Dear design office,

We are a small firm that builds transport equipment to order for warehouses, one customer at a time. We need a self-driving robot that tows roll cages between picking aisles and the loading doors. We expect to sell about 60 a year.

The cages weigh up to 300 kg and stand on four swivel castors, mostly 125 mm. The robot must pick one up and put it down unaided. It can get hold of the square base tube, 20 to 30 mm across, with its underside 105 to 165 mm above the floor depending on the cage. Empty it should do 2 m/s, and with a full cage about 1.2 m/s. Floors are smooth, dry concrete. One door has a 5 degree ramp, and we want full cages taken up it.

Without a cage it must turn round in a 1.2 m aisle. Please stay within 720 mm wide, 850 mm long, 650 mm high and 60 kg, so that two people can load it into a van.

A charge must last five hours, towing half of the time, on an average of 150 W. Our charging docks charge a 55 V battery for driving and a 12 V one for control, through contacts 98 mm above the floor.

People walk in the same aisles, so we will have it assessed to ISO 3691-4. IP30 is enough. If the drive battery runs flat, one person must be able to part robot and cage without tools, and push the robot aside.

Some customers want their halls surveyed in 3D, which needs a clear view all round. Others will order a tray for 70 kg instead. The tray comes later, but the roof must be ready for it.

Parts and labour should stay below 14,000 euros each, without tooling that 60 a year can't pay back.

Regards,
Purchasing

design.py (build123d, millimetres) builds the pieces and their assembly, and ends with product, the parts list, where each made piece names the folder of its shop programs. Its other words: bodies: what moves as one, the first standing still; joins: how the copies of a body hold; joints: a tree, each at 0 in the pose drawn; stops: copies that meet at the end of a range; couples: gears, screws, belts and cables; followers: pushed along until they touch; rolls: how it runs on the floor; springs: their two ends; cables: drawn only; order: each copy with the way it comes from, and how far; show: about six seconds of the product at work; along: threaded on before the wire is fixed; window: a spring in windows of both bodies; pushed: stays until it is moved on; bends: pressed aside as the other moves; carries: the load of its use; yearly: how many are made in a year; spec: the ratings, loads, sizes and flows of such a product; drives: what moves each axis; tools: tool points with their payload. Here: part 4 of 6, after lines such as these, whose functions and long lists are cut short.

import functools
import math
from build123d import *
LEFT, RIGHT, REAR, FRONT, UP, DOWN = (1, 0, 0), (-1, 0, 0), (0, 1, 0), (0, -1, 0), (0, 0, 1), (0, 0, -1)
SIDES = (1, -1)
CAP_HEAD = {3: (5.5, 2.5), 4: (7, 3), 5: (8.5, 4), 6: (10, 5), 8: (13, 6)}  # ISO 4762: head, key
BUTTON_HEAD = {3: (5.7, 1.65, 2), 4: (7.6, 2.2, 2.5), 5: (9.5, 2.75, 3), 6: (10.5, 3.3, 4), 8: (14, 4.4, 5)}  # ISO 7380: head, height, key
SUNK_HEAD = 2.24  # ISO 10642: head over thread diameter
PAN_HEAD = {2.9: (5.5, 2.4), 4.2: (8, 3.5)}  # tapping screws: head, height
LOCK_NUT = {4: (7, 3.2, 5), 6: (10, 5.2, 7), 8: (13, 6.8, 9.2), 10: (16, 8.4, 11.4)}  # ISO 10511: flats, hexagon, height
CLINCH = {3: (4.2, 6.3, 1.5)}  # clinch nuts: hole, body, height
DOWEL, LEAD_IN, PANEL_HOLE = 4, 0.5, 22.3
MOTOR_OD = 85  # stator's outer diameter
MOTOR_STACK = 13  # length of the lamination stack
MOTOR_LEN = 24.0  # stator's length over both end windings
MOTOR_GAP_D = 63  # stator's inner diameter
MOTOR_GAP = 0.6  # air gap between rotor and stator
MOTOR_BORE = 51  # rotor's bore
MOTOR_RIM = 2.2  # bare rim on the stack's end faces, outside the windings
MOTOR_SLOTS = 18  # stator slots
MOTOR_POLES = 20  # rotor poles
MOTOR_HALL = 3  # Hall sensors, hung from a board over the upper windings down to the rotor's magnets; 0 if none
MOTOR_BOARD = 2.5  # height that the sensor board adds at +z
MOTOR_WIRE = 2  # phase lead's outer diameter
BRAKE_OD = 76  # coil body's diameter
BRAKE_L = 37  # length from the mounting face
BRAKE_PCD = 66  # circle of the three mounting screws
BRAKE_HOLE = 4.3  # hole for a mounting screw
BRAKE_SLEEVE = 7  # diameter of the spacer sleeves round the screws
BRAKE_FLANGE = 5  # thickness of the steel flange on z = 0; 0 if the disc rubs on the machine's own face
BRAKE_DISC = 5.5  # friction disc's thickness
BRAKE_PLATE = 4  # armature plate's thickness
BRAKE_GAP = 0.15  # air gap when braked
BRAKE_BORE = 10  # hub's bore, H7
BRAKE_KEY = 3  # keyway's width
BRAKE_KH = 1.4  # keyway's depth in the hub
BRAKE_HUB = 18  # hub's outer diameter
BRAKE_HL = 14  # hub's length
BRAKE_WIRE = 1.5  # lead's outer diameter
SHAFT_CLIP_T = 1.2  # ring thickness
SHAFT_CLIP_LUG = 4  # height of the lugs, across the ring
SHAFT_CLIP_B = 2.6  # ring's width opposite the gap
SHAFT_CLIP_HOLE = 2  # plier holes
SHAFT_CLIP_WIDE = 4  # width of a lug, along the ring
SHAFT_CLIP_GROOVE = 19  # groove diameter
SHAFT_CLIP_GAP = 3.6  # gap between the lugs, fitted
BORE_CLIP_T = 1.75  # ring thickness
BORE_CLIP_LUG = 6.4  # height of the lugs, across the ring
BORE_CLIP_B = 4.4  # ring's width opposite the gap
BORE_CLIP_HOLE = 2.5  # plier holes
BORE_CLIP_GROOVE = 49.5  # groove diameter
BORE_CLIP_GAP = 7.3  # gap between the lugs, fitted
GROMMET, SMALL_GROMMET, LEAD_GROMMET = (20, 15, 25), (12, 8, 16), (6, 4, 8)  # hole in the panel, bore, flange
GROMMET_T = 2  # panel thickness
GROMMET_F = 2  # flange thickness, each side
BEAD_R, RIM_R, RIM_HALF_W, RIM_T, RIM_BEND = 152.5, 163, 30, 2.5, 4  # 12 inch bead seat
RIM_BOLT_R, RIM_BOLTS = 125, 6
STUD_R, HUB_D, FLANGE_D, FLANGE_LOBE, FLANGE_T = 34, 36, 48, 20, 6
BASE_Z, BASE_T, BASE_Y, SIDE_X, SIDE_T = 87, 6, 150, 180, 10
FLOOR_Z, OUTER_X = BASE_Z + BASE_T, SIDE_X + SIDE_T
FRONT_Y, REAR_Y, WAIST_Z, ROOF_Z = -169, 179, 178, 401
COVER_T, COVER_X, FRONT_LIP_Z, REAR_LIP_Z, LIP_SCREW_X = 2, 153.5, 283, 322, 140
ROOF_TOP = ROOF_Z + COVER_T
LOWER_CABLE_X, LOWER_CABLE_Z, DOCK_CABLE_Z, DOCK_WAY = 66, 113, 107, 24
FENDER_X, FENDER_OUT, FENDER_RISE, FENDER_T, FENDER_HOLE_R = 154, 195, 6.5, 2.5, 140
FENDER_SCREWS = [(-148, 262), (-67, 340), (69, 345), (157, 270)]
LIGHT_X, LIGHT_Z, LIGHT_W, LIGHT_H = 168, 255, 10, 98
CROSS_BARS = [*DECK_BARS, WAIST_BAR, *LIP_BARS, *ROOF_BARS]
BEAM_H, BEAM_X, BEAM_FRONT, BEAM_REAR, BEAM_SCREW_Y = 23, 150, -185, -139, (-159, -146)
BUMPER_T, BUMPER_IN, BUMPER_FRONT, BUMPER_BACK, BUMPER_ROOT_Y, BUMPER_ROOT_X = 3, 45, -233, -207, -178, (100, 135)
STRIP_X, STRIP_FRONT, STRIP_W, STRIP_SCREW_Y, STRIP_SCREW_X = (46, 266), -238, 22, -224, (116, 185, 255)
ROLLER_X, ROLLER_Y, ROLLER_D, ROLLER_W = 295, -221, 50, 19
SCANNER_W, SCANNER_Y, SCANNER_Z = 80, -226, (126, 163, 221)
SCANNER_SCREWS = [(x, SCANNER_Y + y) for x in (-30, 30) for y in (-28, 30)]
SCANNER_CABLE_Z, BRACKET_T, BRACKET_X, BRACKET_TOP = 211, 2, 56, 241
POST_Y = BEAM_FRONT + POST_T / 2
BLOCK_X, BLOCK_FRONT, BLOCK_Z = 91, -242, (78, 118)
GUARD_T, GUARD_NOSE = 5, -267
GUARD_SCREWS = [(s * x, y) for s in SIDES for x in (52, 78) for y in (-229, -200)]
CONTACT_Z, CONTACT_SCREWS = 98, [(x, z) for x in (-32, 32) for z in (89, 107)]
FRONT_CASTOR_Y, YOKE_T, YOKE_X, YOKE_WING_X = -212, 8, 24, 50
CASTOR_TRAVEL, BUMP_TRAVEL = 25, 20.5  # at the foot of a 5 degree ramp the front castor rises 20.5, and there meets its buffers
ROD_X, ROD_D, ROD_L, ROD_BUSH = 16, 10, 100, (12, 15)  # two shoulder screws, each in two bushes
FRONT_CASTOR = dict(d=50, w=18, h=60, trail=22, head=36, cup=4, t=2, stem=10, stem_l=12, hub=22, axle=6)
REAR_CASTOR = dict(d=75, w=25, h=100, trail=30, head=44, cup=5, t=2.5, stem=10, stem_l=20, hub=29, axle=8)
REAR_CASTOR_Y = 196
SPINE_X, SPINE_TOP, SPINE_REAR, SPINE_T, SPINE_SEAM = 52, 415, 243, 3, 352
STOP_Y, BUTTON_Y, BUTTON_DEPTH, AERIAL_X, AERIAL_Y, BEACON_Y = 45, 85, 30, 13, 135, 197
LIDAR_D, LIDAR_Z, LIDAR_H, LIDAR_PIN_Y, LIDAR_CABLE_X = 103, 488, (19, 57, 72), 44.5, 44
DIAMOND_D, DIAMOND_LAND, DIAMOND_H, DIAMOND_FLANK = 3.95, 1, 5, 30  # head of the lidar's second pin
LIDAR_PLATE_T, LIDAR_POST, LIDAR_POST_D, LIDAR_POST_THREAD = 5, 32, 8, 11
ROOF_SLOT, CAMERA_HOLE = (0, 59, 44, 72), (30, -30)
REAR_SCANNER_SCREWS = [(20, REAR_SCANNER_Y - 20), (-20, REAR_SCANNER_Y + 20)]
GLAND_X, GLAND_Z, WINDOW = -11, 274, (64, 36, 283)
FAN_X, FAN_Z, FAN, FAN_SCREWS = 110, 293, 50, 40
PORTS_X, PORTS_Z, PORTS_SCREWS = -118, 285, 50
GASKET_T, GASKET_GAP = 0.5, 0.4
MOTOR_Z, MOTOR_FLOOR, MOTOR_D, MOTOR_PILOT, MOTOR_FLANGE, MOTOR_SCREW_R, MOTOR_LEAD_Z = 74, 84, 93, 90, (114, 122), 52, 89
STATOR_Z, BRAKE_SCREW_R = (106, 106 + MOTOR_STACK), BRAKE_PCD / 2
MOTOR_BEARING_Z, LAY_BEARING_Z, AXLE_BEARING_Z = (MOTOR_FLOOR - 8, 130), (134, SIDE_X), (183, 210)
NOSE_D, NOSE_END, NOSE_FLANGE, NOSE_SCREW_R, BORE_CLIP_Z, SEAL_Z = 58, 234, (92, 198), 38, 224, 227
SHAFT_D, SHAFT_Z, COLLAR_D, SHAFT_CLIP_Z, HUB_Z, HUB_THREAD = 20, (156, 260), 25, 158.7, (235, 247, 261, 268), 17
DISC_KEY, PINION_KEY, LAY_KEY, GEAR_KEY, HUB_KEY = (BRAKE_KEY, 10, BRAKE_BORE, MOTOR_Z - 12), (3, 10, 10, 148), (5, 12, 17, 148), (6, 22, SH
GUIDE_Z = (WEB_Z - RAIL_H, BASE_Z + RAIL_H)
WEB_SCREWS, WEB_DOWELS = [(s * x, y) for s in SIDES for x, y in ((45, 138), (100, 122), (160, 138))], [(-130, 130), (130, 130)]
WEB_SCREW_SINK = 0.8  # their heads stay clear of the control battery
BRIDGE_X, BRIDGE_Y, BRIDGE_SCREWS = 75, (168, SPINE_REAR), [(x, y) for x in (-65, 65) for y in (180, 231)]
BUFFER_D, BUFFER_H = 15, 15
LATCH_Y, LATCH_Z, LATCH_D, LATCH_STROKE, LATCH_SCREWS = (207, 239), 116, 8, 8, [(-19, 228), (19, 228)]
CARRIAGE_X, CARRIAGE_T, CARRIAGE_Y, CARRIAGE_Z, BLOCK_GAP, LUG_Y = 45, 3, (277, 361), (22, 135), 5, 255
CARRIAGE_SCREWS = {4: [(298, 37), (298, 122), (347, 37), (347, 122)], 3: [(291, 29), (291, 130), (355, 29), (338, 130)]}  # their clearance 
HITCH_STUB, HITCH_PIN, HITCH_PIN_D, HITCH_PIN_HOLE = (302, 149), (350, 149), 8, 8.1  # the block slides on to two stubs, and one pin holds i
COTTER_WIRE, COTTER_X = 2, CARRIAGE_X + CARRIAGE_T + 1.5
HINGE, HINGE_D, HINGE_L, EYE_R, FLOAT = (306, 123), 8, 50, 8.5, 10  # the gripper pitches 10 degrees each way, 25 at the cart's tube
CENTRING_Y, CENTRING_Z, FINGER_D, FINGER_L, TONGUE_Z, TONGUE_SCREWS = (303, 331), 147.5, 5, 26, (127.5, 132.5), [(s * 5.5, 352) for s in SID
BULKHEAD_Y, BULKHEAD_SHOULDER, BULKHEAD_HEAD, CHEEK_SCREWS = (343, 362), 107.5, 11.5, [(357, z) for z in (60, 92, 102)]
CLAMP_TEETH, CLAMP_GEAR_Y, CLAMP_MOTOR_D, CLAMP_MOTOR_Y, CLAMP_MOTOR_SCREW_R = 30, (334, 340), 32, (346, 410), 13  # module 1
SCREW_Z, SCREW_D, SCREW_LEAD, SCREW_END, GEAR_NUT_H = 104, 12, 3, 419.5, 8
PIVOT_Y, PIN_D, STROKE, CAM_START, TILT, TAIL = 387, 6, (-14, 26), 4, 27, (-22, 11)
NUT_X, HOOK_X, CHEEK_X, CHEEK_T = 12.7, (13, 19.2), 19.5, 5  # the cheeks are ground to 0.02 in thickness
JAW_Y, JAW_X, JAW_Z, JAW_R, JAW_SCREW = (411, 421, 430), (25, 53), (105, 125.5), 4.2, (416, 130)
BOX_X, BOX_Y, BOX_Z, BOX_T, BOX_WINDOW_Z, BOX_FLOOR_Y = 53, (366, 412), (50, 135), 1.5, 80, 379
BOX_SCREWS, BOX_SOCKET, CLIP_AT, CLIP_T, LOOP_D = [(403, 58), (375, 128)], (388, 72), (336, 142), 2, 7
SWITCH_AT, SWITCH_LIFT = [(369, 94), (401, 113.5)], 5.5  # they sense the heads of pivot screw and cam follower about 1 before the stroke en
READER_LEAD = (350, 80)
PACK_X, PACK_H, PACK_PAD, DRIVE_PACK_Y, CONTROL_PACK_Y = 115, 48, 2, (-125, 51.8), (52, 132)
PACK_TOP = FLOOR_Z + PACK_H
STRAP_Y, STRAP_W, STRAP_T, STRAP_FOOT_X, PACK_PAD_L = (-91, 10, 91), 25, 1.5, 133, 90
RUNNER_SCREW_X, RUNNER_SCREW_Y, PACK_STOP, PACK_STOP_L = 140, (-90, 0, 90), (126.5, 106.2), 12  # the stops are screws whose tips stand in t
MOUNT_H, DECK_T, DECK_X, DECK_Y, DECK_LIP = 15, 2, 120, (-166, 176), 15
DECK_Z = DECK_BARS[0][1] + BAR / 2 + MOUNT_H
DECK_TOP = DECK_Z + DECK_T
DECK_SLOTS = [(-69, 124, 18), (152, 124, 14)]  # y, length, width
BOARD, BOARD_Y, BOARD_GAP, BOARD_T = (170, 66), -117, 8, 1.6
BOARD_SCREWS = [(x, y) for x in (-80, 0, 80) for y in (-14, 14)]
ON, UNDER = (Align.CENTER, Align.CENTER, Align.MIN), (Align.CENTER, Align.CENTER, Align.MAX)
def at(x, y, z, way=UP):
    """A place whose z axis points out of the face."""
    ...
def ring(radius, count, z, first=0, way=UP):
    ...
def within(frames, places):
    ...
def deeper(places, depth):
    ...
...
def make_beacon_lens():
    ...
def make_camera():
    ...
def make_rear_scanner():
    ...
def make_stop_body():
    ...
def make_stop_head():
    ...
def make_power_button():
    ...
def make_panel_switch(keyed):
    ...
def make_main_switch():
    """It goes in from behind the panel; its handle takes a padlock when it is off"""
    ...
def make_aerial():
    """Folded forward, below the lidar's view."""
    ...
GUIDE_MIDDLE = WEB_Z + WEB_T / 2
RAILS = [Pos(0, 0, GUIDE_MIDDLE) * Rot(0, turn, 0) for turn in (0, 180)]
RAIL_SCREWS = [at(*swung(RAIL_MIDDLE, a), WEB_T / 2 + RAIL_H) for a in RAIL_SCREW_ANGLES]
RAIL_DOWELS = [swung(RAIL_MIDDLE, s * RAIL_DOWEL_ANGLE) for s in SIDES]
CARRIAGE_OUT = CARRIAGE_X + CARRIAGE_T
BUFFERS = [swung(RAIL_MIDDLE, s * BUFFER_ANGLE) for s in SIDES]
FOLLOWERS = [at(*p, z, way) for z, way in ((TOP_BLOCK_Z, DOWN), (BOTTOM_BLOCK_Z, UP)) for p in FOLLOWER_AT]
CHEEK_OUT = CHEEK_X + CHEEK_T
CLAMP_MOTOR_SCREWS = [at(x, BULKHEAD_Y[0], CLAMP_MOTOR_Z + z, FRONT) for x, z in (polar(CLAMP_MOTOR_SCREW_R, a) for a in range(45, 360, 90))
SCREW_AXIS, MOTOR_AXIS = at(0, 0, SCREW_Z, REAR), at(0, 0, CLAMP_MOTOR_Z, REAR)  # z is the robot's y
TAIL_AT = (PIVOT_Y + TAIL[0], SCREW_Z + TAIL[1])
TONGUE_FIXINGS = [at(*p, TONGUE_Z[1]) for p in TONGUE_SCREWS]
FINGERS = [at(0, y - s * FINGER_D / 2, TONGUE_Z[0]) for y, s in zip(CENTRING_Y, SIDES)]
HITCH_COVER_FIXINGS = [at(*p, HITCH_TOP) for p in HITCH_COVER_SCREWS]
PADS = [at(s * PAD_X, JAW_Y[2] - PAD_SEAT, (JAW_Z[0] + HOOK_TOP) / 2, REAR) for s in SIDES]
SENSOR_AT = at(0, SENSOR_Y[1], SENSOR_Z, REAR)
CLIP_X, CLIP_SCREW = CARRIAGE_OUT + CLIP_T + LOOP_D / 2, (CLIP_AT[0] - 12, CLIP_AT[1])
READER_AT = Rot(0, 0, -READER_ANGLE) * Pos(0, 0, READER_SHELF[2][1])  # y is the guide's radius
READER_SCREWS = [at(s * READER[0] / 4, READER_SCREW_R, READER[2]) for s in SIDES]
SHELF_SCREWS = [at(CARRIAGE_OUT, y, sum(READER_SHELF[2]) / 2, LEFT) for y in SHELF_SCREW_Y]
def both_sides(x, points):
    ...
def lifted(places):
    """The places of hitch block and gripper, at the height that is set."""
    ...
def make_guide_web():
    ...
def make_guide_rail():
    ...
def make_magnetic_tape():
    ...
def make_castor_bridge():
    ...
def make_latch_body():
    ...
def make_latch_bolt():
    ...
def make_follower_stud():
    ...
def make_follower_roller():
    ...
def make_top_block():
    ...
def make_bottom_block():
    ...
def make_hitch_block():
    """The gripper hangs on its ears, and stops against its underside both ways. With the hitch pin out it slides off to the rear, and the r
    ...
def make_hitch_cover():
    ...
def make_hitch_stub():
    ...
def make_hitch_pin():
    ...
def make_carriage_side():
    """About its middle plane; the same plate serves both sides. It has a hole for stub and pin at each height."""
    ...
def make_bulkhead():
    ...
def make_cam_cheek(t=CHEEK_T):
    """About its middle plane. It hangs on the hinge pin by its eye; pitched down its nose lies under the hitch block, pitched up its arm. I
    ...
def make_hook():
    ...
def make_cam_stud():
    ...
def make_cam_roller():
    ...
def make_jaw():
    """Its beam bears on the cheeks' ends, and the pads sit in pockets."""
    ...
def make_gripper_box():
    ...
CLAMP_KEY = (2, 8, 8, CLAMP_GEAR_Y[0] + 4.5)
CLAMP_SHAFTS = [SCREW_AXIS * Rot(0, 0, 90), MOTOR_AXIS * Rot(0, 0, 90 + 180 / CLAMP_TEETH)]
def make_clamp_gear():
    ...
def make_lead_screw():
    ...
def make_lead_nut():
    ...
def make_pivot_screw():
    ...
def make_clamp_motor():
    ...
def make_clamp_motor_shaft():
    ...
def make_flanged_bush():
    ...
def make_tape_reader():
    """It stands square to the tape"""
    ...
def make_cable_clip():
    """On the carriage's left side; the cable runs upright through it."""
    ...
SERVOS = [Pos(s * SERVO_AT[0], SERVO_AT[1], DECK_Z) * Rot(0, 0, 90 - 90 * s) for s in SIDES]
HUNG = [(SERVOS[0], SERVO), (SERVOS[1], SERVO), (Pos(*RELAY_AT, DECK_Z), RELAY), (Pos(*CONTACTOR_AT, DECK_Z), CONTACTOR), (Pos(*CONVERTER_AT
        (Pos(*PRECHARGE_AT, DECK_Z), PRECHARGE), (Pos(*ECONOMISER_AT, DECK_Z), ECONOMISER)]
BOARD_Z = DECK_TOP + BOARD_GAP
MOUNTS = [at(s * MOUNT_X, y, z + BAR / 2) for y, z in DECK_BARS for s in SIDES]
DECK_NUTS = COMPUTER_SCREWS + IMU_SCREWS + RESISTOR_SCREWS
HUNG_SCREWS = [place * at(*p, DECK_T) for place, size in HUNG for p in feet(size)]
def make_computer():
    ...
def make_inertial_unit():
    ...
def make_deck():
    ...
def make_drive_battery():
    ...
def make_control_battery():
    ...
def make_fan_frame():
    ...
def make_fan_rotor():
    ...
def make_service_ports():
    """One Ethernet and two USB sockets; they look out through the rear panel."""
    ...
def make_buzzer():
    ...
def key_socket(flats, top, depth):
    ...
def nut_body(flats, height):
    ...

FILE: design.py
@functools.cache
def make_screw(kind, d, length):
    shank = [(0, -length), (0.4 * d, -length), (d / 2, 0.1 * d - length)]
    with BuildPart() as screw:
        if kind == "ISO4762":
            head, key = CAP_HEAD[d]
            revolve(outline(Plane.XZ, [*shank, (d / 2, 0), (head / 2, 0), (head / 2, 0.9 * d), (head / 2 - 0.1 * d, d), (0, d)]))
            key_socket(key, d, d / 2)
        elif kind == "ISO10642":
            revolve(outline(Plane.XZ, [*shank, (d / 2, d * (1 - SUNK_HEAD) / 2), (d * SUNK_HEAD / 2, 0), (0, 0)]))
            key_socket(BUTTON_HEAD[d][2], 0, 0.4 * d)
        elif kind == "ISO4026":
            revolve(outline(Plane.XZ, [*shank, (d / 2, 0), (0, 0)]))
            key_socket(d / 2, 0, 0.4 * d)
        elif kind == "TAPPING":
            head, high = PAN_HEAD[d]
            revolve(outline(Plane.XZ, [(0, -length), (0.1 * d, -length), (d / 2, 0.8 * d - length), (d / 2, 0), (head / 2, 0), (head / 2, 0.55 * high), (head / 3, high), (0, high)]))
            key_socket(0.6 * d, high, high / 2)
        else:
            head, high, key = BUTTON_HEAD[round(d)]
            revolve(outline(Plane.XZ, [*shank, (d / 2, 0), (head / 2, 0), (head / 2, 0.15 * high), (0.45 * head, 0.45 * high), (0.35 * head, 0.78 * high), (0.22 * head, high), (0, high)]))
            key_socket(key, high, 0.6 * high)
    return screw.part


def make_nut(d, flats, height):
    with BuildPart() as nut:
        nut_body(flats, height)
        hole([at(0, 0, height)], d, height)
    return nut.part


def make_lock_nut(d):
    flats, hexagon, height = LOCK_NUT[d]
    with BuildPart() as nut:
        nut_body(flats, hexagon)
        with Locations((0, 0, hexagon)):
            Cone(0.47 * flats, 0.4 * flats, height - hexagon, align=ON)
        hole([at(0, 0, height)], d, height)
    return nut.part


def make_dowel(d, length):
    with BuildPart() as dowel:
        boss([at(0, 0, 0)], d, length)
        chamfer(dowel.edges().filter_by(GeomType.CIRCLE), d / 10)
    return dowel.part


def make_diamond_pin():  # pressed in with its lands square to the line between the two pins
    slope = math.tan(math.radians(DIAMOND_FLANK))
    tip = (math.sqrt(DIAMOND_D**2 - DIAMOND_LAND**2) + DIAMOND_LAND / slope) / 2
    with BuildPart() as pin:
        boss([at(0, 0, 0)], DOWEL, LIDAR_PLATE_T)
        boss([at(0, 0, LIDAR_PLATE_T)], DIAMOND_D, DIAMOND_H)
        chamfer([pin.edges().sort_by(Axis.Z)[end] for end in (0, -1)], DOWEL / 10)
        with BuildSketch(Plane.XY.offset(LIDAR_PLATE_T)):
            Circle(DOWEL)
            Polygon((tip, 0), (0, tip * slope), (-tip, 0), (0, -tip * slope), align=None, mode=Mode.SUBTRACT)
        extrude(amount=DIAMOND_H, mode=Mode.SUBTRACT)
    return pin.part


def make_clinch_nut(d):
    shank, body, height = CLINCH[d]
    with BuildPart() as nut:
        boss([at(0, 0, 0)], body, height)
        boss([at(0, 0, 0, DOWN)], shank, 0.9)
        hole([at(0, 0, height)], d, height + 0.9)
    return nut.part


def make_deck_mount():
    with BuildPart() as mount:
        boss([at(0, 0, 0)], 15, MOUNT_H)
        boss([at(0, 0, 0, DOWN)], 4, 10)
        hole([at(0, 0, MOUNT_H)], 4, 5)
    return mount.part


def make_gland():
    with BuildPart() as gland:
        nut_body(15, 3.5)
        revolve(outline(Plane.XZ, [(0, -8), (6, -8), (6, 5.5), (8.4, 5.5), (8.4, 16), (6, 22), (0, 22)]))
        hole([at(0, 0, 22)], LOOP_D + 0.2, 30)
    return gland.part


# ---------------------------------------------------------------- catalogue units

def make_motor_stack():
    with BuildPart() as stack:
        with Locations((0, 0, MOTOR_STACK / 2)):
            Cylinder(MOTOR_OD / 2, MOTOR_STACK)
            Cylinder(MOTOR_GAP_D / 2, MOTOR_STACK, mode=Mode.SUBTRACT)
        with Locations((0, 0, MOTOR_STACK / 2)):
            with PolarLocations(MOTOR_GAP_D / 2, MOTOR_SLOTS):
                Box(2.4, 1.2, MOTOR_STACK, mode=Mode.SUBTRACT)  # slot mouths between the teeth
    return stack.part


def make_motor_windings():
    tall = (MOTOR_LEN - MOTOR_STACK) / 2
    outer, inner = MOTOR_OD / 2 - MOTOR_RIM, MOTOR_GAP_D / 2 + 1.3
    with BuildPart() as windings:
        for z in (-tall / 2, MOTOR_STACK + tall / 2):
            with Locations((0, 0, z)):
                Cylinder(outer, tall)
                Cylinder(inner, tall, mode=Mode.SUBTRACT)
        ends = windings.edges().filter_by(GeomType.CIRCLE).group_by(Axis.Z)
        chamfer(ends[0] + ends[-1], tall * 0.3)
        for z in (-tall, MOTOR_STACK + tall):
            with Locations((0, 0, z)):
                with PolarLocations((outer + inner) / 2, MOTOR_SLOTS):
                    Box(outer - inner + 2, 0.5 + MOTOR_OD / 150, tall * 1.5, mode=Mode.SUBTRACT)  # between the coils
    return windings.part


def make_motor_rotor():
    outer = MOTOR_GAP_D / 2 - MOTOR_GAP
    with BuildPart() as rotor:
        with Locations((0, 0, MOTOR_STACK / 2)):
            Cylinder(outer, MOTOR_STACK + 4)  # the magnets stand 2 mm out at each end
            Cylinder(MOTOR_BORE / 2, MOTOR_STACK + 4, mode=Mode.SUBTRACT)
            with PolarLocations(outer, MOTOR_POLES):
                Box((outer - MOTOR_BORE / 2) * 1.1, 0.5, MOTOR_STACK + 4, mode=Mode.SUBTRACT)  # between the magnets
    return rotor.part


def make_motor_leads():
    top = (MOTOR_LEN + MOTOR_STACK) / 2
    mid = (MOTOR_OD / 2 - MOTOR_RIM + MOTOR_GAP_D / 2 + 1.3) / 2
    with BuildPart() as leads:
        for k in (-1, 0, 1):  # three phases; the first 15 mm of about 300
            with Locations(Location((0, 0, 0), (0, 0, 180 + (k + 0.5) * 360 / MOTOR_SLOTS)) * Location((mid, 0, top + 7.5))):
                Cylinder(MOTOR_WIRE / 2, 15)
        if MOTOR_HALL:
            with BuildPart(mode=Mode.ADD):
                with Locations((0, 0, top + 0.6)):
                    Cylinder(mid + 2, 1.2)
                    Cylinder(MOTOR_GAP_D / 2 + 0.4, 1.2, mode=Mode.SUBTRACT)
                    Box(MOTOR_OD, MOTOR_OD, 9, align=(Align.MAX, Align.CENTER, Align.CENTER), mode=Mode.SUBTRACT)
                for k in (-1, 0, 1):  # the sensors reach down beside the magnets' ends, 120 electrical degrees apart
                    with Locations(Location((0, 0, 0), (0, 0, k * 240 / MOTOR_POLES)) * Location((MOTOR_GAP_D / 2 + 0.65, 0, MOTOR_STACK + 0.2))):
                        Box(1, 2.8, top + 0.8 - MOTOR_STACK, align=(Align.CENTER, Align.CENTER, Align.MIN))
                for k in (-2, -1, 0, 1, 2):
                    with Locations((mid, k * 1.4, top + MOTOR_BOARD / 2)):
                        Box(1.2, 1.2, MOTOR_BOARD)  # pads of the five thin sensor leads
    return leads.part


def brake_helper(d, low, high):
    """Upright round bars where the three screws pass."""
    with BuildPart() as bars:
        with Locations(*[(BRAKE_PCD / 2 * math.cos(math.radians(a)), BRAKE_PCD / 2 * math.sin(math.radians(a)), (low + high) / 2) for a in (90, 210, 330)]):
            Cylinder(d / 2, high - low)
    return bars.part


def make_brake_body():
    low = BRAKE_FLANGE + BRAKE_DISC + BRAKE_PLATE + BRAKE_GAP
    with BuildPart() as body:
        with Locations((0, 0, (low + BRAKE_L) / 2)):
            Cylinder(BRAKE_OD / 2, BRAKE_L - low)
        chamfer(body.edges().group_by(Axis.Z)[-1], 0.01 * BRAKE_OD)
        with Locations((0, 0, BRAKE_L)):
            Cylinder(BRAKE_PCD * 0.36, 1.6, mode=Mode.SUBTRACT)  # shallow recess on the back
        add(brake_helper(BRAKE_SLEEVE, 0, low + 1))
        if BRAKE_FLANGE:
            with Locations((0, 0, BRAKE_FLANGE / 2)):
                Cylinder(BRAKE_OD / 2, BRAKE_FLANGE)
        with Locations((0, 0, BRAKE_L / 2)):
            Cylinder(BRAKE_HUB / 2 + 0.5, BRAKE_L, mode=Mode.SUBTRACT)
        add(brake_helper(BRAKE_HOLE, 0, BRAKE_L), mode=Mode.SUBTRACT)
        with Locations((0, -BRAKE_OD / 2, low + 0.3 * (BRAKE_L - low))):
            Box(2 * BRAKE_WIRE + 1, 6, BRAKE_WIRE + 1, mode=Mode.SUBTRACT)  # where the leads come out
    return body.part


def make_brake_plate():
    low = BRAKE_FLANGE + BRAKE_DISC
    with BuildPart() as plate:
        with Locations((0, 0, low + BRAKE_PLATE / 2)):
            Cylinder(BRAKE_OD / 2 - 0.5, BRAKE_PLATE)
            Cylinder(BRAKE_HUB / 2 + 0.5, BRAKE_PLATE, mode=Mode.SUBTRACT)
        add(brake_helper(BRAKE_SLEEVE + 0.4, low, low + BRAKE_PLATE), mode=Mode.SUBTRACT)  # it slides on the sleeves
    return plate.part


def make_brake_rotor():
    with BuildPart() as rotor:
        with Locations((0, 0, BRAKE_FLANGE + BRAKE_DISC / 2)):
            Cylinder((BRAKE_PCD - BRAKE_SLEEVE) / 2 - 1, BRAKE_DISC)
        with Locations((0, 0, BRAKE_FLANGE + BRAKE_HL / 2)):
            Cylinder(BRAKE_HUB / 2, BRAKE_HL)
            Cylinder(BRAKE_BORE / 2, BRAKE_HL, mode=Mode.SUBTRACT)
            Box(BRAKE_KEY, BRAKE_BORE / 2 + BRAKE_KH, BRAKE_HL, align=(Align.CENTER, Align.MIN, Align.CENTER), mode=Mode.SUBTRACT)
    return rotor.part


def make_brake_leads():
    low = BRAKE_FLANGE + BRAKE_DISC + BRAKE_PLATE + BRAKE_GAP
    with BuildPart() as leads:  # the first 15 mm of about 300
        with Locations(*[Location((x, -BRAKE_OD / 2 - 6, low + 0.3 * (BRAKE_L - low)), (90, 0, 0)) for x in (-0.55 * BRAKE_WIRE, 0.55 * BRAKE_WIRE)]):
            Cylinder(BRAKE_WIRE / 2, 17.5)
    return leads.part


def make_shaft_clip_ring():
    inner = SHAFT_CLIP_GROOVE / 2  # it sits on the groove's floor
    across = SHAFT_CLIP_GAP / 2 + SHAFT_CLIP_WIDE / 2  # from the middle to a plier hole
    with BuildPart() as ring:
        with BuildSketch() as flat:
            with Locations((0, 0.2 * SHAFT_CLIP_B)):
                Circle(inner + 0.8 * SHAFT_CLIP_B)  # off centre: the ring thins towards its lugs
            with Locations((-across, -0.6 * inner), (across, -0.6 * inner)):
                Rectangle(SHAFT_CLIP_WIDE, inner + SHAFT_CLIP_LUG, align=(Align.CENTER, Align.MAX))
            Circle(inner + SHAFT_CLIP_LUG, mode=Mode.INTERSECT)
            Circle(inner, mode=Mode.SUBTRACT)
            Rectangle(SHAFT_CLIP_GAP, inner + 2 * SHAFT_CLIP_LUG, align=(Align.CENTER, Align.MAX), mode=Mode.SUBTRACT)
            fillet(flat.vertices(), 0.15 * SHAFT_CLIP_B)
            down = math.sqrt((inner + SHAFT_CLIP_LUG - SHAFT_CLIP_HOLE) ** 2 - across**2)
            with Locations((-across, -down), (across, -down)):
                Circle(SHAFT_CLIP_HOLE / 2, mode=Mode.SUBTRACT)  # for the pliers
        extrude(amount=SHAFT_CLIP_T)
    return ring.part


def make_bore_clip_ring():
    outer = BORE_CLIP_GROOVE / 2  # it presses on the groove's floor
    reach, across = outer - BORE_CLIP_LUG + BORE_CLIP_HOLE, BORE_CLIP_GAP / 2 + BORE_CLIP_HOLE  # a plier hole from the middle of the ring, and of the gap
    turn = math.asin(across / reach)
    with BuildPart() as ring:
        with BuildSketch() as flat:
            Circle(outer + BORE_CLIP_B)
            with Locations((0, -0.2 * BORE_CLIP_B)):
                Circle(outer - 0.8 * BORE_CLIP_B, mode=Mode.SUBTRACT)  # off centre: the ring thins towards its lugs
            with Locations(Location((0, 0, 0), (0, 0, math.degrees(turn)))):
                with Locations((-BORE_CLIP_GAP / 4, -outer)):
                    Rectangle(2 * BORE_CLIP_HOLE + BORE_CLIP_GAP / 2, 2 * BORE_CLIP_LUG)
            mirror(about=Plane.YZ)
            Circle(outer, mode=Mode.INTERSECT)
            Rectangle(BORE_CLIP_GAP, 2 * outer, align=(Align.CENTER, Align.MAX), mode=Mode.SUBTRACT)
            fillet(flat.vertices(), 0.2 * BORE_CLIP_B)
            with Locations(*[(side * across, -reach * math.cos(turn)) for side in (-1, 1)]):
                Circle(BORE_CLIP_HOLE / 2, mode=Mode.SUBTRACT)  # for the pliers
        extrude(amount=BORE_CLIP_T)
    return ring.part


def make_grommet(size, panel=GROMMET_T):
    seat, bore, flange = size
    with BuildPart() as grommet:
        with Locations((0, 0, GROMMET_F / 2), (0, 0, -panel - GROMMET_F / 2)):
            Cylinder(flange / 2, GROMMET_F)
        fillet(grommet.edges(), 0.4 * GROMMET_F)
        boss([at(0, 0, 0, DOWN)], seat, panel)  # the groove that the panel sits in
        hole([at(0, 0, GROMMET_F)], bore, panel + 2 * GROMMET_F)
        fillet(grommet.edges().filter_by(GeomType.CIRCLE).filter_by(lambda e: abs(e.radius - bore / 2) < 0.01), 0.2 * GROMMET_F)
    return grommet.part


# ---------------------------------------------------------------- where the copies stand; of a pair, the left comes first

HERE = [Location()]
FRONT_CASTOR_AT, REAR_CASTOR_AT = [Pos(0, FRONT_CASTOR_Y, FRONT_CASTOR["h"])], [Pos(0, REAR_CASTOR_Y, REAR_CASTOR["h"])]
ROLLERS = [Pos(s * ROLLER_X, ROLLER_Y, BUMPER_MIDDLE) for s in SIDES]
MOTOR_BEARINGS, AXLE_BEARINGS = (within(AXLES, [Pos(0, 0, z) for z in zs]) for zs in (MOTOR_BEARING_Z, AXLE_BEARING_Z))
LAY_BEARINGS = within(LAYSHAFTS, [Pos(0, 0, z) for z in LAY_BEARING_Z])
LIDAR_AT, BEACON_AT, STOP_AT = [Pos(0, BEACON_Y, LIDAR_Z)], [Pos(0, BEACON_Y)], [Pos(0, STOP_Y, SPINE_TOP)]
STATOR_AT, BRAKE_AT = at(0, 0, STATOR_Z[1], DOWN) * Rot(0, 0, 180 - 180 / MOTOR_SLOTS), at(0, 0, MOTOR_Z, DOWN) * Rot(0, 0, -90)
FAN_AT = [at(FAN_X, REAR_Y - COVER_T - 10, FAN_Z, REAR)]
PLACES = {
    **dict.fromkeys(["Base plate", "Left side plate", "Right side plate", "Bumper beam", "Nose post", "Contact block", "Guard plate", "Scanner bracket", "Scanner body", "Scanner display",
                     "Dock plate", "Dock pins", "Front panel", "Rear panel", "Top cover", "Left fender", "Right fender", "Sensor bar", "Rear column", "Lidar plate", "Rear scanner", "Guide web",
                     "Magnetic tape", "Castor bridge", "Latch solenoid", "Latch bolt", "Carriage top block", "Carriage bottom block", "Bulkhead", "Hook", "Jaw", "Gripper box", "Lead nut", "Hitch block", "Hitch cover",
                     "Cable clip", "Deck", "Computer", "Inertial unit", "Drive battery", "Control battery", "Buzzer", "Tie plate", "Castor yoke", "Spring tongue", "Reader shelf", "Braking resistor"], HERE),
    **dict.fromkeys(["Gear case", "Axle housing"], AXLES),
    **dict.fromkeys(["Motor housing", "Encoder plate", "Encoder case", "Encoder disc"], MOTORS),
    **dict.fromkeys(["Motor stator", "Motor windings", "Motor leads"], within(MOTORS, [STATOR_AT])),
    **dict.fromkeys(["Brake body", "Brake plate", "Brake leads"], within(MOTORS, [BRAKE_AT])),
    **dict.fromkeys(["Rotor shaft", "Rotor hub", "Motor pinion"], ROTORS),
    **dict.fromkeys(["Layshaft", "Layshaft gear"], LAYSHAFTS),
    **dict.fromkeys(["Output shaft", "Output gear", "Bearing spacer", "Wheel hub"], SHAFTS),
    **dict.fromkeys(["Tyre", "Wheel face"], WHEELS),
    **dict.fromkeys(["Motor bearing inner", "Motor bearing outer"], MOTOR_BEARINGS),
    **dict.fromkeys(["Layshaft bearing inner", "Layshaft bearing outer"], LAY_BEARINGS),
    **dict.fromkeys(["Axle bearing inner", "Axle bearing outer"], AXLE_BEARINGS),
    **dict.fromkeys(["Front castor head", "Front castor fork", "Front castor wheel"], FRONT_CASTOR_AT),
    **dict.fromkeys(["Rear castor head", "Rear castor fork", "Rear castor wheel"], REAR_CASTOR_AT),
    **dict.fromkeys(["Roller hub", "Roller wheel"], ROLLERS),
    **dict.fromkeys(["Follower stud", "Follower roller"], FOLLOWERS),
    **dict.fromkeys(["Lidar base", "Lidar window", "Lidar cap"], LIDAR_AT),
    **dict.fromkeys(["Beacon base", "Beacon lens"], BEACON_AT),
    **dict.fromkeys(["Stop button body", "Stop button head"], STOP_AT),
    **dict.fromkeys(["Fan frame", "Fan rotor"], FAN_AT),
    **dict.fromkeys(["Lead screw", "Thrust bearing seat", "Thrust bearing washer"], CLAMP_SHAFTS[:1]),
    **dict.fromkeys(["Cam stud", "Cam roller"], both_sides(HOOK_X[1], [TAIL_AT])),
    "Motor rotor": within(ROTORS, [STATOR_AT]),
    "Brake disc": within(ROTORS, [BRAKE_AT]),
    "Pinion key": keyed(ROTORS, PINION_KEY),
    "Brake key": keyed(ROTORS, DISC_KEY),
    "Layshaft key": keyed(LAYSHAFTS, LAY_KEY),
    "Gear key": keyed(SHAFTS, GEAR_KEY),
    "Hub key": keyed(SHAFTS, HUB_KEY),
    "Clamp gear": CLAMP_SHAFTS,
    "Clamp key": keyed(CLAMP_SHAFTS, CLAMP_KEY),
    "Case gasket": within(AXLES, [Pos(0, 0, SIDE_X - (GASKET_GAP + GASKET_T) / 2)]),
    "Case dowel": within(AXLES, [at(*p, SIDE_X - 9) for p in CASE_DOWELS]),
    "Shaft seal": within(AXLES, [Pos(0, 0, SEAL_Z)]),
    "Bore circlip": within(AXLES, [Pos(0, 0, BORE_CLIP_Z + 0.05)]),
    "Shaft circlip": within(SHAFTS, [Pos(0, 0, SHAFT_CLIP_Z + 0.05)]),
    "Hub washer": within(SHAFTS, [Pos(0, 0, HUB_Z[2])]),
    "Rim half": within(WHEELS, [Rot(180, 0, 0), Location()]),
    "Wheel inset": within(WHEELS, INSETS),
    "Hub flange": within(WHEELS, [Pos(0, 0, RIM_T)]),
    "Wheel nut": within(WHEELS, ring(STUD_R, 3, RIM_T + FLANGE_T)),
    "Rim nut": within(WHEELS, ring(RIM_BOLT_R, RIM_BOLTS, -RIM_T, 30, DOWN)),
    "Cross bar": [Pos(0, *p) for p in CROSS_BARS],
    "Base dowel": deeper(BASE_DOWELS, 12),
    "Guide rod": RODS,
    "Rod bush": [rod * Pos(0, 0, z) for z in (CASTOR_TRAVEL, ROD_L - ROD_BUSH[1]) for rod in RODS],
    "Castor buffer": BUMPS,
    "Castor spring": CASTOR_SPRINGS,
    "Damper body": [DAMPER_AT],
    "Damper rod": [DAMPER_AT],
    "Damper nut": [at(0, POST_Y, YOKE_TOP - YOKE_T, DOWN)],
    "Castor nut": [Pos(0, REAR_CASTOR_Y, GUIDE_Z[1])],
    "Bumper plate": [Pos(0, 0, BUMPER_MIDDLE + lift * (BEAM_H + BUMPER_T)) * Rot(0, turn, 0) for lift, turn in ((0, 0), (-1, 0), (1, 180), (0, 180))],
    "Bumper strip": [Pos(0, 0, BUMPER_MIDDLE) * Rot(0, turn, 0) for turn in (0, 180)],
    "Roller nut": bumper_screws([ROLLER_X], ROLLER_Y)[1::2],
    "Scanner window": [Pos(0, SCANNER_Y)],
    "Lower cover": SLOPES,
    "Grommet": [*within(SLOPES, [at(LOWER_CABLE_X, LOWER_CABLE_UP, COVER_T)]), at(*CAMERA_HOLE, ROOF_TOP)],
    "Scanner grommet": [at(0, FRONT_Y, SCANNER_CABLE_Z, FRONT)],
    "Reader grommet": [at(CARRIAGE_OUT, *READER_LEAD, LEFT)],
    "Light bar": [at(s * LIGHT_X, FRONT_Y - FENDER_RISE, LIGHT_Z, FRONT) for s in SIDES],
    "Camera": CAMERAS,
    "Lidar post": [Pos(*p, SPINE_TOP) for p in LIDAR_POSTS],
    **{name: [Pos(0, BEACON_Y + s * LIDAR_PIN_Y, LIDAR_Z - LIDAR_PLATE_T)] for name, s in zip(("Lidar pin", "Diamond pin"), SIDES)},
    "Power button": [Pos(0, BUTTON_Y, SPINE_TOP)],
    "Reset button": KEYS[:1],
    "Key switch": KEYS[1:],
    "Main switch": [MAIN_AT],
    "Button nut": [at(0, y, SPINE_UNDER, DOWN) for y in (STOP_Y, BUTTON_Y)] + [key * at(0, 0, -COVER_T, DOWN) for key in KEYS] + [MAIN_AT],
    "Aerial": [Pos(s * AERIAL_X, AERIAL_Y, SPINE_TOP) for s in SIDES],
    "Aerial nut": [at(s * AERIAL_X, AERIAL_Y, SPINE_UNDER, DOWN) for s in SIDES],
    "Column insert": deeper(COLUMN_FIXINGS, COVER_T) + deeper(SEAM_FIXINGS, SPINE_T),
    "Cable gland": [at(GLAND_X, SPINE_REAR, GLAND_Z, REAR)],
    "Gland nut": [at(GLAND_X, SPINE_REAR - SPINE_T, GLAND_Z, FRONT)],
    "Socket nut": [at(BOX_X - BOX_T, *BOX_SOCKET, RIGHT)],
    "Service ports": [at(PORTS_X, REAR_Y, PORTS_Z, REAR)],
    "Guide rail": RAILS,
    "Web dowel": [Pos(*p, FLOOR_Z - 20) for p in WEB_DOWELS],
    "Rail dowel": [Pos(*p, GUIDE_MIDDLE - 25) for p in RAIL_DOWELS],
    "Swing buffer": [Pos(*p, GUIDE_Z[1]) for p in BUFFERS],
    "Carriage side": [Pos(s * (CARRIAGE_X + CARRIAGE_T / 2), 0) for s in SIDES],
    "Cam cheek": [Pos(s * (CHEEK_X + CHEEK_T / 2), 0) for s in SIDES],
    "Clamp motor": [MOTOR_AXIS],
    "Clamp motor shaft": CLAMP_SHAFTS[1:],
    "Gear nut": [CLAMP_SHAFTS[0] * at(0, 0, CLAMP_GEAR_Y[0], DOWN)],
    "Pivot screw": both_sides(CHEEK_OUT + 0.2, [(PIVOT_Y, SCREW_Z)]),
    "Hitch stub": [at(s * CARRIAGE_X, *HITCH_STUB, (-s, 0, 0)) for s in SIDES],
    "Hitch pin": [at(-CARRIAGE_OUT, *HITCH_PIN, RIGHT) * Rot(0, 0, 90)],
    "Hitch cotter": [at(COTTER_X, *HITCH_PIN, LEFT)],
    "Hinge pin": [at(-HINGE_L / 2, *HINGE, LEFT)],
    "Hinge bush": [at(s * CHEEK_X, *HINGE, (-s, 0, 0)) for s in SIDES],
    "Screw bush": [at(0, BULKHEAD_Y[1], SCREW_Z, REAR)],
    "Spring finger": FINGERS,
    "Centring spring": [at(0, CENTRING_Y[0], CENTRING_Z, REAR)],
    "Tape reader": [READER_AT],
    "Cart sensor": [SENSOR_AT],
    "Jaw pad": PADS,
    "Switch spacer": [at(CHEEK_OUT, *p, LEFT) for p in SWITCH_AT],
    "Limit switch": [at(CHEEK_OUT + SWITCH_LIFT, *p, LEFT) for p in SWITCH_AT],
    "Box standoff": both_sides(CHEEK_OUT, BOX_SCREWS),
    "Box socket": [at(BOX_X, *BOX_SOCKET, LEFT)],
    "Battery pad": [Pos(0, y, PACK_TOP - STRAP_T - 1.25 * PACK_PAD) for y in STRAP_Y],
    "Battery strap": [Pos(0, y) for y in STRAP_Y],
    "Pack runner": RUNNERS,
    "Thumb screw": PACK_STOPS[1],
    "Deck mount": MOUNTS,
    "Front slot edging": [Pos(0, DECK_SLOTS[0][0], DECK_Z)],
    "Rear slot edging": [Pos(0, DECK_SLOTS[1][0], DECK_Z)],
    "Window edging": [at(0, REAR_Y - COVER_T, WINDOW[2], REAR)],
    "Clinch nut": [at(*p, DECK_Z, DOWN) for p in DECK_NUTS],
    "Board standoff": [Pos(x, y + BOARD_Y, DECK_Z) for x, y in BOARD_SCREWS],
    "Control board": [Pos(0, BOARD_Y, BOARD_Z)],
    "Servo drive": SERVOS,
    "Safety relay": [HUNG[2][0]],
    "Contactor": [HUNG[3][0]],
    "Converter": [HUNG[4][0]],
    "Precharge unit": [HUNG[5][0]],
    "Brake controller": [HUNG[6][0]],
}
CAP, BUTTON, SUNK, GRUB, TAPPING = "ISO4762", "ISO7380", "ISO10642", "ISO4026", "TAPPING"
SCREWS = {
    "Axle housing screw": (CAP, 6, 16, within(AXLES, NOSE_SCREWS)),
    "Gear case screw": (CAP, 5, 20, within(AXLES, [at(*p, OUTER_X) for p in CASE_SCREWS])),

    "Motor screw": (CAP, 5, 12, within(MOTORS, MOTOR_SCREWS)),
    "Brake screw": (CAP, 4, 50, within(MOTORS, BRAKE_SCREWS)),
    "Encoder screw": (CAP, 3, 6, within(MOTORS, ENCODER_SCREWS)),
    "Encoder set screw": (GRUB, 3, 3, within(MOTORS, [ENCODER_GRUB])),
    "Wheel stud": (CAP, 8, 30, within(SHAFTS, WHEEL_STUDS)),
    "Hub screw": (BUTTON, 8, 20, within(SHAFTS, [at(0, 0, HUB_Z[2] + 4)])),
    "Rim bolt": (CAP, 6, 16, within(WHEELS, RIM_SCREWS)),
    "Face screw": (TAPPING, 4.2, 9.5, within(WHEELS, FACE_SCREWS)),
    "Inset screw": (TAPPING, 2.9, 8, within(WHEELS, within(INSETS, INSET_FIXINGS))),
    "Base screw": (SUNK, 5, 20, BASE_SCREWS),
    "Bar screw": (SUNK, 5, 25, BAR_SCREWS(CROSS_BARS)),
    "Beam screw": (SUNK, 5, 25, BAR_SCREWS(BEAM_ENDS)),
    "Post screw": (CAP, 6, 120, POST_SCREWS),
    "Tie screw": (SUNK, 6, 12, TIE_FIXINGS),
    "Block screw": (CAP, 6, 30, BLOCK_SCREWS),
    "Guard screw": (SUNK, 5, 16, [at(*p, BLOCK_Z[1] + GUARD_T) for p in GUARD_SCREWS]),
    "Dock screw": (BUTTON, 3, 10, [at(x, BLOCK_FRONT - 4, z, FRONT) for x, z in CONTACT_SCREWS]),
    "Bumper screw": (BUTTON, 5, 12, bumper_screws(BUMPER_ROOT_X, BUMPER_ROOT_Y)),
    "Strip screw": (BUTTON, 4, 12, bumper_screws(STRIP_SCREW_X, STRIP_SCREW_Y)),
    "Roller bolt": (BUTTON, 6, 40, bumper_screws([ROLLER_X], ROLLER_Y)[::2]),
    "Scanner screw": (BUTTON, 4, 8, [at(*p, SCANNER_Z[2] + BRACKET_T) for p in SCANNER_SCREWS]),
    "Bracket screw": (BUTTON, 4, 16, BRACKET_SCREWS),
    "Lower cover screw": (BUTTON, 4, 10, within(SLOPES, LOWER_FIXINGS)),
    "Lip screw": (BUTTON, 4, 12, LIP_SCREWS),
    "Rear panel screw": (BUTTON, 4, 12, WAIST_SCREWS),
    "Fender screw": (BUTTON, 4, 12, [at(s * FENDER_OUT, y, z, (s, 0, 0)) for s in SIDES for y, z in FENDER_SCREWS]),
    "Tray screw": (BUTTON, 5, 25, TRAY_SCREWS),
    "Column screw": (BUTTON, 4, 8, COLUMN_FIXINGS),
    "Seam screw": (BUTTON, 4, 8, SEAM_FIXINGS),
    "Front camera screw": (BUTTON, 3, 25, CAMERA_SCREWS[0]),
    "Rear camera screw": (BUTTON, 3, 10, CAMERA_SCREWS[1]),
    "Rear scanner screw": (CAP, 3, 10, [at(*p, SHELF_UNDER, DOWN) for p in REAR_SCANNER_SCREWS]),
    "Beacon screw": (BUTTON, 4, 12, BEACON_SCREWS),
    "Lidar plate screw": (SUNK, 4, 12, [at(*p, LIDAR_Z) for p in LIDAR_POSTS]),
    "Lidar post screw": (BUTTON, 4, 12, [at(*p, SPINE_UNDER, DOWN) for p in LIDAR_POSTS]),
    "Lidar screw": ("UNC", 6.35, 12.7, [at(0, BEACON_Y, LIDAR_Z - LIDAR_PLATE_T, DOWN)]),
    "Fan screw": (TAPPING, 2.9, 9.5, FAN_FIXINGS),
    "Ports screw": (BUTTON, 3, 8, PORTS_FIXINGS),
    "Web screw": (SUNK, 6, 20, [at(*p, FLOOR_Z - WEB_SCREW_SINK) for p in WEB_SCREWS]),
    "Rail screw": (SUNK, 5, 30, within(RAILS, RAIL_SCREWS)),
    "Buffer screw": (CAP, 6, 25, [at(*p, GUIDE_Z[1] + BUFFER_H) for p in BUFFERS]),
    "Bridge screw": (CAP, 6, 30, [at(*p, GUIDE_Z[1]) for p in BRIDGE_SCREWS]),
    "Latch screw": (CAP, 4, 8, [at(*p, GUIDE_Z[1] + 2) for p in LATCH_SCREWS]),
    "Carriage screw": (BUTTON, 4, 12, both_sides(CARRIAGE_OUT, CARRIAGE_SCREWS[4])),
    "Carriage corner screw": (BUTTON, 3, 8, both_sides(CARRIAGE_OUT, CARRIAGE_SCREWS[3])),
    "Tongue screw": (SUNK, 4, 12, TONGUE_FIXINGS),
    "Cheek screw": (BUTTON, 4, 12, both_sides(CHEEK_OUT, CHEEK_SCREWS)),
    "Clamp motor screw": (BUTTON, 3, 8, CLAMP_MOTOR_SCREWS),
    "Reader screw": (CAP, 3, 20, within([READER_AT], READER_SCREWS)),
    "Shelf screw": (BUTTON, 3, 10, SHELF_SCREWS),
    "Switch screw": (BUTTON, 3, 16, deeper(PLACES["Limit switch"], -6)),
    "Jaw screw": (BUTTON, 4, 12, both_sides(CHEEK_OUT, [JAW_SCREW])),
    "Box screw": (BUTTON, 3, 8, both_sides(BOX_X, BOX_SCREWS)),
    "Clip screw": (BUTTON, 4, 5, [at(CARRIAGE_OUT + CLIP_T, *CLIP_SCREW, LEFT)]),
    "Stub screw": (BUTTON, 5, 12, both_sides(CARRIAGE_OUT, [HITCH_STUB])),
    "Hitch cover screw": (BUTTON, 3, 8, HITCH_COVER_FIXINGS),
    "Runner screw": (BUTTON, 5, 16, within(RUNNERS, RUNNER_SCREWS)),
    "Pack stop screw": (BUTTON, 5, PACK_STOP_L, PACK_STOPS[0]),
    "Deck screw": (BUTTON, 4, 6, deeper(MOUNTS, -MOUNT_H - DECK_T)),
    "Unit screw": (BUTTON, 3, 8, HUNG_SCREWS),
    "Computer screw": (BUTTON, 3, 6, [at(*p, DECK_TOP + 2) for p in DECK_NUTS]),
    "Board screw": (BUTTON, 3, 6, [at(x, y + BOARD_Y, BOARD_Z + BOARD_T) for x, y in BOARD_SCREWS]),
}
PLACES.update({name: places for name, (*_, places) in SCREWS.items()})
HITCH = ["Hitch block", "Hitch cover", "Hitch cover screw", "Hitch stub", "Stub screw", "Hitch pin", "Hitch cotter", "Hinge pin", "Centring spring"]
GRIPPER = ["Bulkhead", "Cam cheek", "Hinge bush", "Cheek screw", "Spring tongue", "Spring finger", "Tongue screw", "Clamp motor", "Clamp motor screw", "Screw bush", "Thrust bearing seat",
           "Limit switch", "Switch spacer", "Switch screw", "Jaw", "Jaw screw", "Jaw pad", "Cart sensor", "Gripper box", "Box standoff", "Box screw", "Box socket", "Socket nut"]
CLAMP = ["Lead nut", "Pivot screw", "Hook", "Cam stud", "Cam roller", "Lead screw", "Thrust bearing washer", "Gear nut", "Clamp gear", "Clamp key", "Clamp motor shaft"]
PLACES.update({name: lifted(PLACES[name]) for name in HITCH + GRIPPER + CLAMP})


def placed(name, piece=None):
    piece = piece or make_screw(*SCREWS[name][:3])
    return [place * piece for place in PLACES[name]]


if __name__ == "__main__":
    assembly = Compound(children=[
        *placed("Base plate", make_base_plate()),  # Base plate
        *placed("Left side plate", make_left_side_plate()),  # Left side plate
        *placed("Right side plate", make_right_side_plate()),  # Right side plate
        *placed("Bumper beam", make_bumper_beam()),  # Bumper beam
        *placed("Nose post", make_nose_post()),  # Nose post
        *placed("Contact block", make_contact_block()),  # Contact block
        *placed("Guard plate", make_guard_plate()),  # Guard plate
        *placed("Scanner bracket", make_scanner_bracket()),  # Scanner bracket
        *placed("Scanner body", make_scanner_body()),  # Scanner body
        *placed("Scanner display", make_scanner_display()),  # Scanner display
        *placed("Dock plate", make_dock_plate()),  # Dock plate
        *placed("Dock pins", make_dock_pins()),  # Dock pins
        *placed("Front panel", make_front_panel()),  # Front panel
        *placed("Rear panel", make_rear_panel()),  # Rear panel
        *placed("Top cover", make_top_cover()),  # Top cover
        *placed("Left fender", make_left_fender()),  # Left fender
        *placed("Right fender", make_right_fender()),  # Right fender
        *placed("Sensor bar", make_sensor_bar()),  # Sensor bar
        *placed("Rear column", make_rear_column()),  # Rear column
        *placed("Lidar plate", make_lidar_plate()),  # Lidar plate
        *placed("Rear scanner", make_rear_scanner()),  # Rear scanner
        *placed("Guide web", make_guide_web()),  # Guide web
        *placed("Magnetic tape", make_magnetic_tape()),  # Magnetic tape
        *placed("Castor bridge", make_castor_bridge()),  # Castor bridge
        *placed("Latch solenoid", make_latch_body()),  # Latch solenoid
        *placed("Latch bolt", make_latch_bolt()),  # Latch bolt
        *placed("Carriage top block", make_top_block()),  # Carriage top block
        *placed("Carriage bottom block", make_bottom_block()),  # Carriage bottom block
        *placed("Bulkhead", make_bulkhead()),  # Bulkhead
        *placed("Hook", make_hook()),  # Hook
        *placed("Jaw", make_jaw()),  # Jaw
        *placed("Gripper box", make_gripper_box()),  # Gripper box
        *placed("Lead nut", make_lead_nut()),  # Lead nut
        *placed("Tape reader", make_tape_reader()),  # Tape reader
        *placed("Cable clip", make_cable_clip()),  # Cable clip
        *placed("Deck", make_deck()),  # Deck
        *placed("Computer", make_computer()),  # Computer
        *placed("Inertial unit", make_inertial_unit()),  # Inertial unit
        *placed("Drive battery", make_drive_battery()),  # Drive battery
        *placed("Control battery", make_control_battery()),  # Control battery
        *placed("Buzzer", make_buzzer()),  # Buzzer
        *placed("Gear case", make_gear_case()),  # Gear case
        *placed("Axle housing", make_axle_housing()),  # Axle housing
        *placed("Motor housing", make_motor_housing()),  # Motor housing
        *placed("Encoder plate", make_encoder_plate()),  # Encoder plate
        *placed("Encoder case", make_encoder_case()),  # Encoder case
        *placed("Encoder disc", make_encoder_disc()),  # Encoder disc
        *placed("Motor stator", make_motor_stack()),  # Motor stator
        *placed("Motor windings", make_motor_windings()),  # Motor windings
        *placed("Motor leads", make_motor_leads()),  # Motor leads
        *placed("Brake body", make_brake_body()),  # Brake body
        *placed("Brake plate", make_brake_plate()),  # Brake plate
        *placed("Brake leads", make_brake_leads()),  # Brake leads
        *placed("Rotor shaft", make_rotor_shaft()),  # Rotor shaft
        *placed("Rotor hub", make_rotor_hub()),  # Rotor hub
        *placed("Motor pinion", make_motor_pinion()),  # Motor pinion
        *placed("Layshaft", make_layshaft()),  # Layshaft
        *placed("Layshaft gear", make_layshaft_gear()),  # Layshaft gear
        *placed("Output shaft", make_output_shaft()),  # Output shaft
        *placed("Output gear", make_output_gear()),  # Output gear
        *placed("Bearing spacer", make_bearing_spacer()),  # Bearing spacer
        *placed("Wheel hub", make_wheel_hub()),  # Wheel hub
        *placed("Tyre", make_tyre()),  # Tyre
        *placed("Wheel face", make_wheel_face()),  # Wheel face
        *placed("Motor bearing inner", make_inner_ring("6001")),  # Motor bearing inner
        *placed("Motor bearing outer", make_outer_ring("6001")),  # Motor bearing outer
        *placed("Layshaft bearing inner", make_inner_ring("6901")),  # Layshaft bearing inner
        *placed("Layshaft bearing outer", make_outer_ring("6901")),  # Layshaft bearing outer
        *placed("Axle bearing inner", make_inner_ring("6204")),  # Axle bearing inner
        *placed("Axle bearing outer", make_outer_ring("6204")),  # Axle bearing outer
        *placed("Front castor head", make_castor_head(FRONT_CASTOR)),  # Front castor head
        *placed("Front castor fork", make_castor_fork(FRONT_CASTOR)),  # Front castor fork
        *placed("Front castor wheel", make_castor_wheel(FRONT_CASTOR)),  # Front castor wheel
        *placed("Rear castor head", make_castor_head(REAR_CASTOR)),  # Rear castor head
        *placed("Rear castor fork", make_castor_fork(REAR_CASTOR)),  # Rear castor fork
        *placed("Rear castor wheel", make_castor_wheel(REAR_CASTOR)),  # Rear castor wheel
        *placed("Roller hub", make_roller_hub()),  # Roller hub
        *placed("Roller wheel", make_roller_wheel()),  # Roller wheel
        *placed("Follower stud", make_follower_stud()),  # Follower stud
        *placed("Follower roller", make_follower_roller()),  # Follower roller
        *placed("Lidar base", make_lidar_base()),  # Lidar base
        *placed("Lidar window", make_lidar_window()),  # Lidar window
        *placed("Lidar cap", make_lidar_cap()),  # Lidar cap
        *placed("Beacon base", make_beacon_base()),  # Beacon base
        *placed("Beacon lens", make_beacon_lens()),  # Beacon lens
        *placed("Stop button body", make_stop_body()),  # Stop button body
        *placed("Stop button head", make_stop_head()),  # Stop button head
        *placed("Fan frame", make_fan_frame()),  # Fan frame
        *placed("Fan rotor", make_fan_rotor()),  # Fan rotor
        *placed("Lead screw", make_lead_screw()),  # Lead screw
        *placed("Screw bush", make_flanged_bush()),  # Screw bush
        *placed("Thrust bearing seat", bought_ring(8.2, 16, (BULKHEAD_Y[0] + 1.5, BULKHEAD_Y[0] + 5), 0.2)),  # Thrust bearing seat
        *placed("Thrust bearing washer", bought_ring(8, 15.8, (BULKHEAD_Y[0], BULKHEAD_Y[0] + 1.5), 0.2)),  # Thrust bearing washer
        *placed("Motor rotor", make_motor_rotor()),  # Motor rotor
        *placed("Brake disc", make_brake_rotor()),  # Brake disc
        *placed("Pinion key", make_key(PINION_KEY)),  # Pinion key
        *placed("Brake key", make_key(DISC_KEY)),  # Brake key
        *placed("Layshaft key", make_key(LAY_KEY)),  # Layshaft key
        *placed("Gear key", make_key(GEAR_KEY)),  # Gear key
        *placed("Hub key", make_key(HUB_KEY)),  # Hub key
        *placed("Clamp gear", make_clamp_gear()),  # Clamp gear
        *placed("Clamp key", make_key(CLAMP_KEY)),  # Clamp key
        *placed("Case gasket", make_case_gasket()),  # Case gasket
        *placed("Case dowel", make_dowel(DOWEL, 16)),  # Case dowel
        *placed("Shaft seal", make_shaft_seal()),  # Shaft seal
        *placed("Bore circlip", make_bore_clip_ring()),  # Bore circlip
        *placed("Shaft circlip", make_shaft_clip_ring()),  # Shaft circlip
        *placed("Hub washer", bought_ring(8.4, 23, (0, 4), 0)),  # Hub washer
        *placed("Rim half", make_rim_half()),  # Rim half
        *placed("Wheel inset", make_wheel_inset()),  # Wheel inset
        *placed("Hub flange", make_hub_flange()),  # Hub flange
        *placed("Wheel nut", make_lock_nut(8)),  # Wheel nut
        *placed("Rim nut", make_lock_nut(6)),  # Rim nut
        *placed("Cross bar", make_cross_bar()),  # Cross bar
        *placed("Base dowel", make_dowel(DOWEL, 12)),  # Base dowel
        *placed("Tie plate", make_tie_plate()),  # Tie plate
        *placed("Castor yoke", make_castor_yoke()),  # Castor yoke
        *placed("Guide rod", make_guide_rod()),  # Guide rod
        *placed("Rod bush", bought_ring(ROD_D, ROD_BUSH[0], (0, ROD_BUSH[1]), 0.3)),  # Rod bush
        *placed("Castor buffer", make_castor_buffer()),  # Castor buffer
        *placed("Damper body", make_damper_body()),  # Damper body
        *placed("Damper rod", make_damper_rod()),  # Damper rod
        *placed("Damper nut", make_lock_nut(4)),  # Damper nut
        *placed("Castor spring", make_castor_spring()),  # Castor spring
        *placed("Castor nut", make_lock_nut(10)),  # Castor nut
        *placed("Bumper plate", make_bumper_plate()),  # Bumper plate
        *placed("Bumper strip", make_bumper_strip()),  # Bumper strip
        *placed("Roller nut", make_lock_nut(6)),  # Roller nut
        *placed("Scanner window", make_scanner_window()),  # Scanner window
        *placed("Lower cover", make_lower_cover()),  # Lower cover
        *placed("Grommet", make_grommet(GROMMET)),  # Grommet
        *placed("Scanner grommet", make_grommet(SMALL_GROMMET)),  # Scanner grommet
        *placed("Reader grommet", make_grommet(LEAD_GROMMET, CARRIAGE_T)),  # Reader grommet
        *placed("Light bar", make_light_bar()),  # Light bar
        *placed("Camera", make_camera()),  # Camera
        *placed("Lidar post", make_lidar_post()),  # Lidar post
        *placed("Lidar pin", make_dowel(DOWEL, 10)),  # Lidar pin
        *placed("Diamond pin", make_diamond_pin()),  # Diamond pin
        *placed("Power button", make_power_button()),  # Power button
        *placed("Reset button", make_panel_switch(keyed=False)),  # Reset button
        *placed("Key switch", make_panel_switch(keyed=True)),  # Key switch
        *placed("Main switch", make_main_switch()),  # Main switch
        *placed("Button nut", bought_ring(22, 29, (0, 6), 0)),  # Button nut
        *placed("Aerial", make_aerial()),  # Aerial
        *placed("Aerial nut", make_nut(6, 8, 2)),  # Aerial nut
        *placed("Column insert", bought_ring(4, 5, (-6, 0), 0)),  # Column insert
        *placed("Cable gland", make_gland()),  # Cable gland
        *placed("Gland nut", make_nut(12, 15, 4)),  # Gland nut
        *placed("Socket nut", make_nut(16, 19, 4)),  # Socket nut
        *placed("Service ports", make_service_ports()),  # Service ports
        *placed("Guide rail", make_guide_rail()),  # Guide rail
        *placed("Web dowel", make_dowel(DOWEL, 20)),  # Web dowel
        *placed("Rail dowel", make_dowel(DOWEL, 50)),  # Rail dowel
        *placed("Swing buffer", bought_ring(6.4, BUFFER_D, (0, BUFFER_H), 0)),  # Swing buffer
        *placed("Carriage side", make_carriage_side()),  # Carriage side
        *placed("Cam cheek", make_cam_cheek()),  # Cam cheek
        *placed("Clamp motor", make_clamp_motor()),  # Clamp motor
        *placed("Clamp motor shaft", make_clamp_motor_shaft()),  # Clamp motor shaft
        *placed("Gear nut", make_nut(8, 13, GEAR_NUT_H)),  # Gear nut
        *placed("Pivot screw", make_pivot_screw()),  # Pivot screw
        *placed("Cam stud", make_cam_stud()),  # Cam stud
        *placed("Cam roller", make_cam_roller()),  # Cam roller
        *placed("Hitch block", make_hitch_block()),  # Hitch block
        *placed("Hitch cover", make_hitch_cover()),  # Hitch cover
        *placed("Hitch stub", make_hitch_stub()),  # Hitch stub
        *placed("Hitch pin", make_hitch_pin()),  # Hitch pin
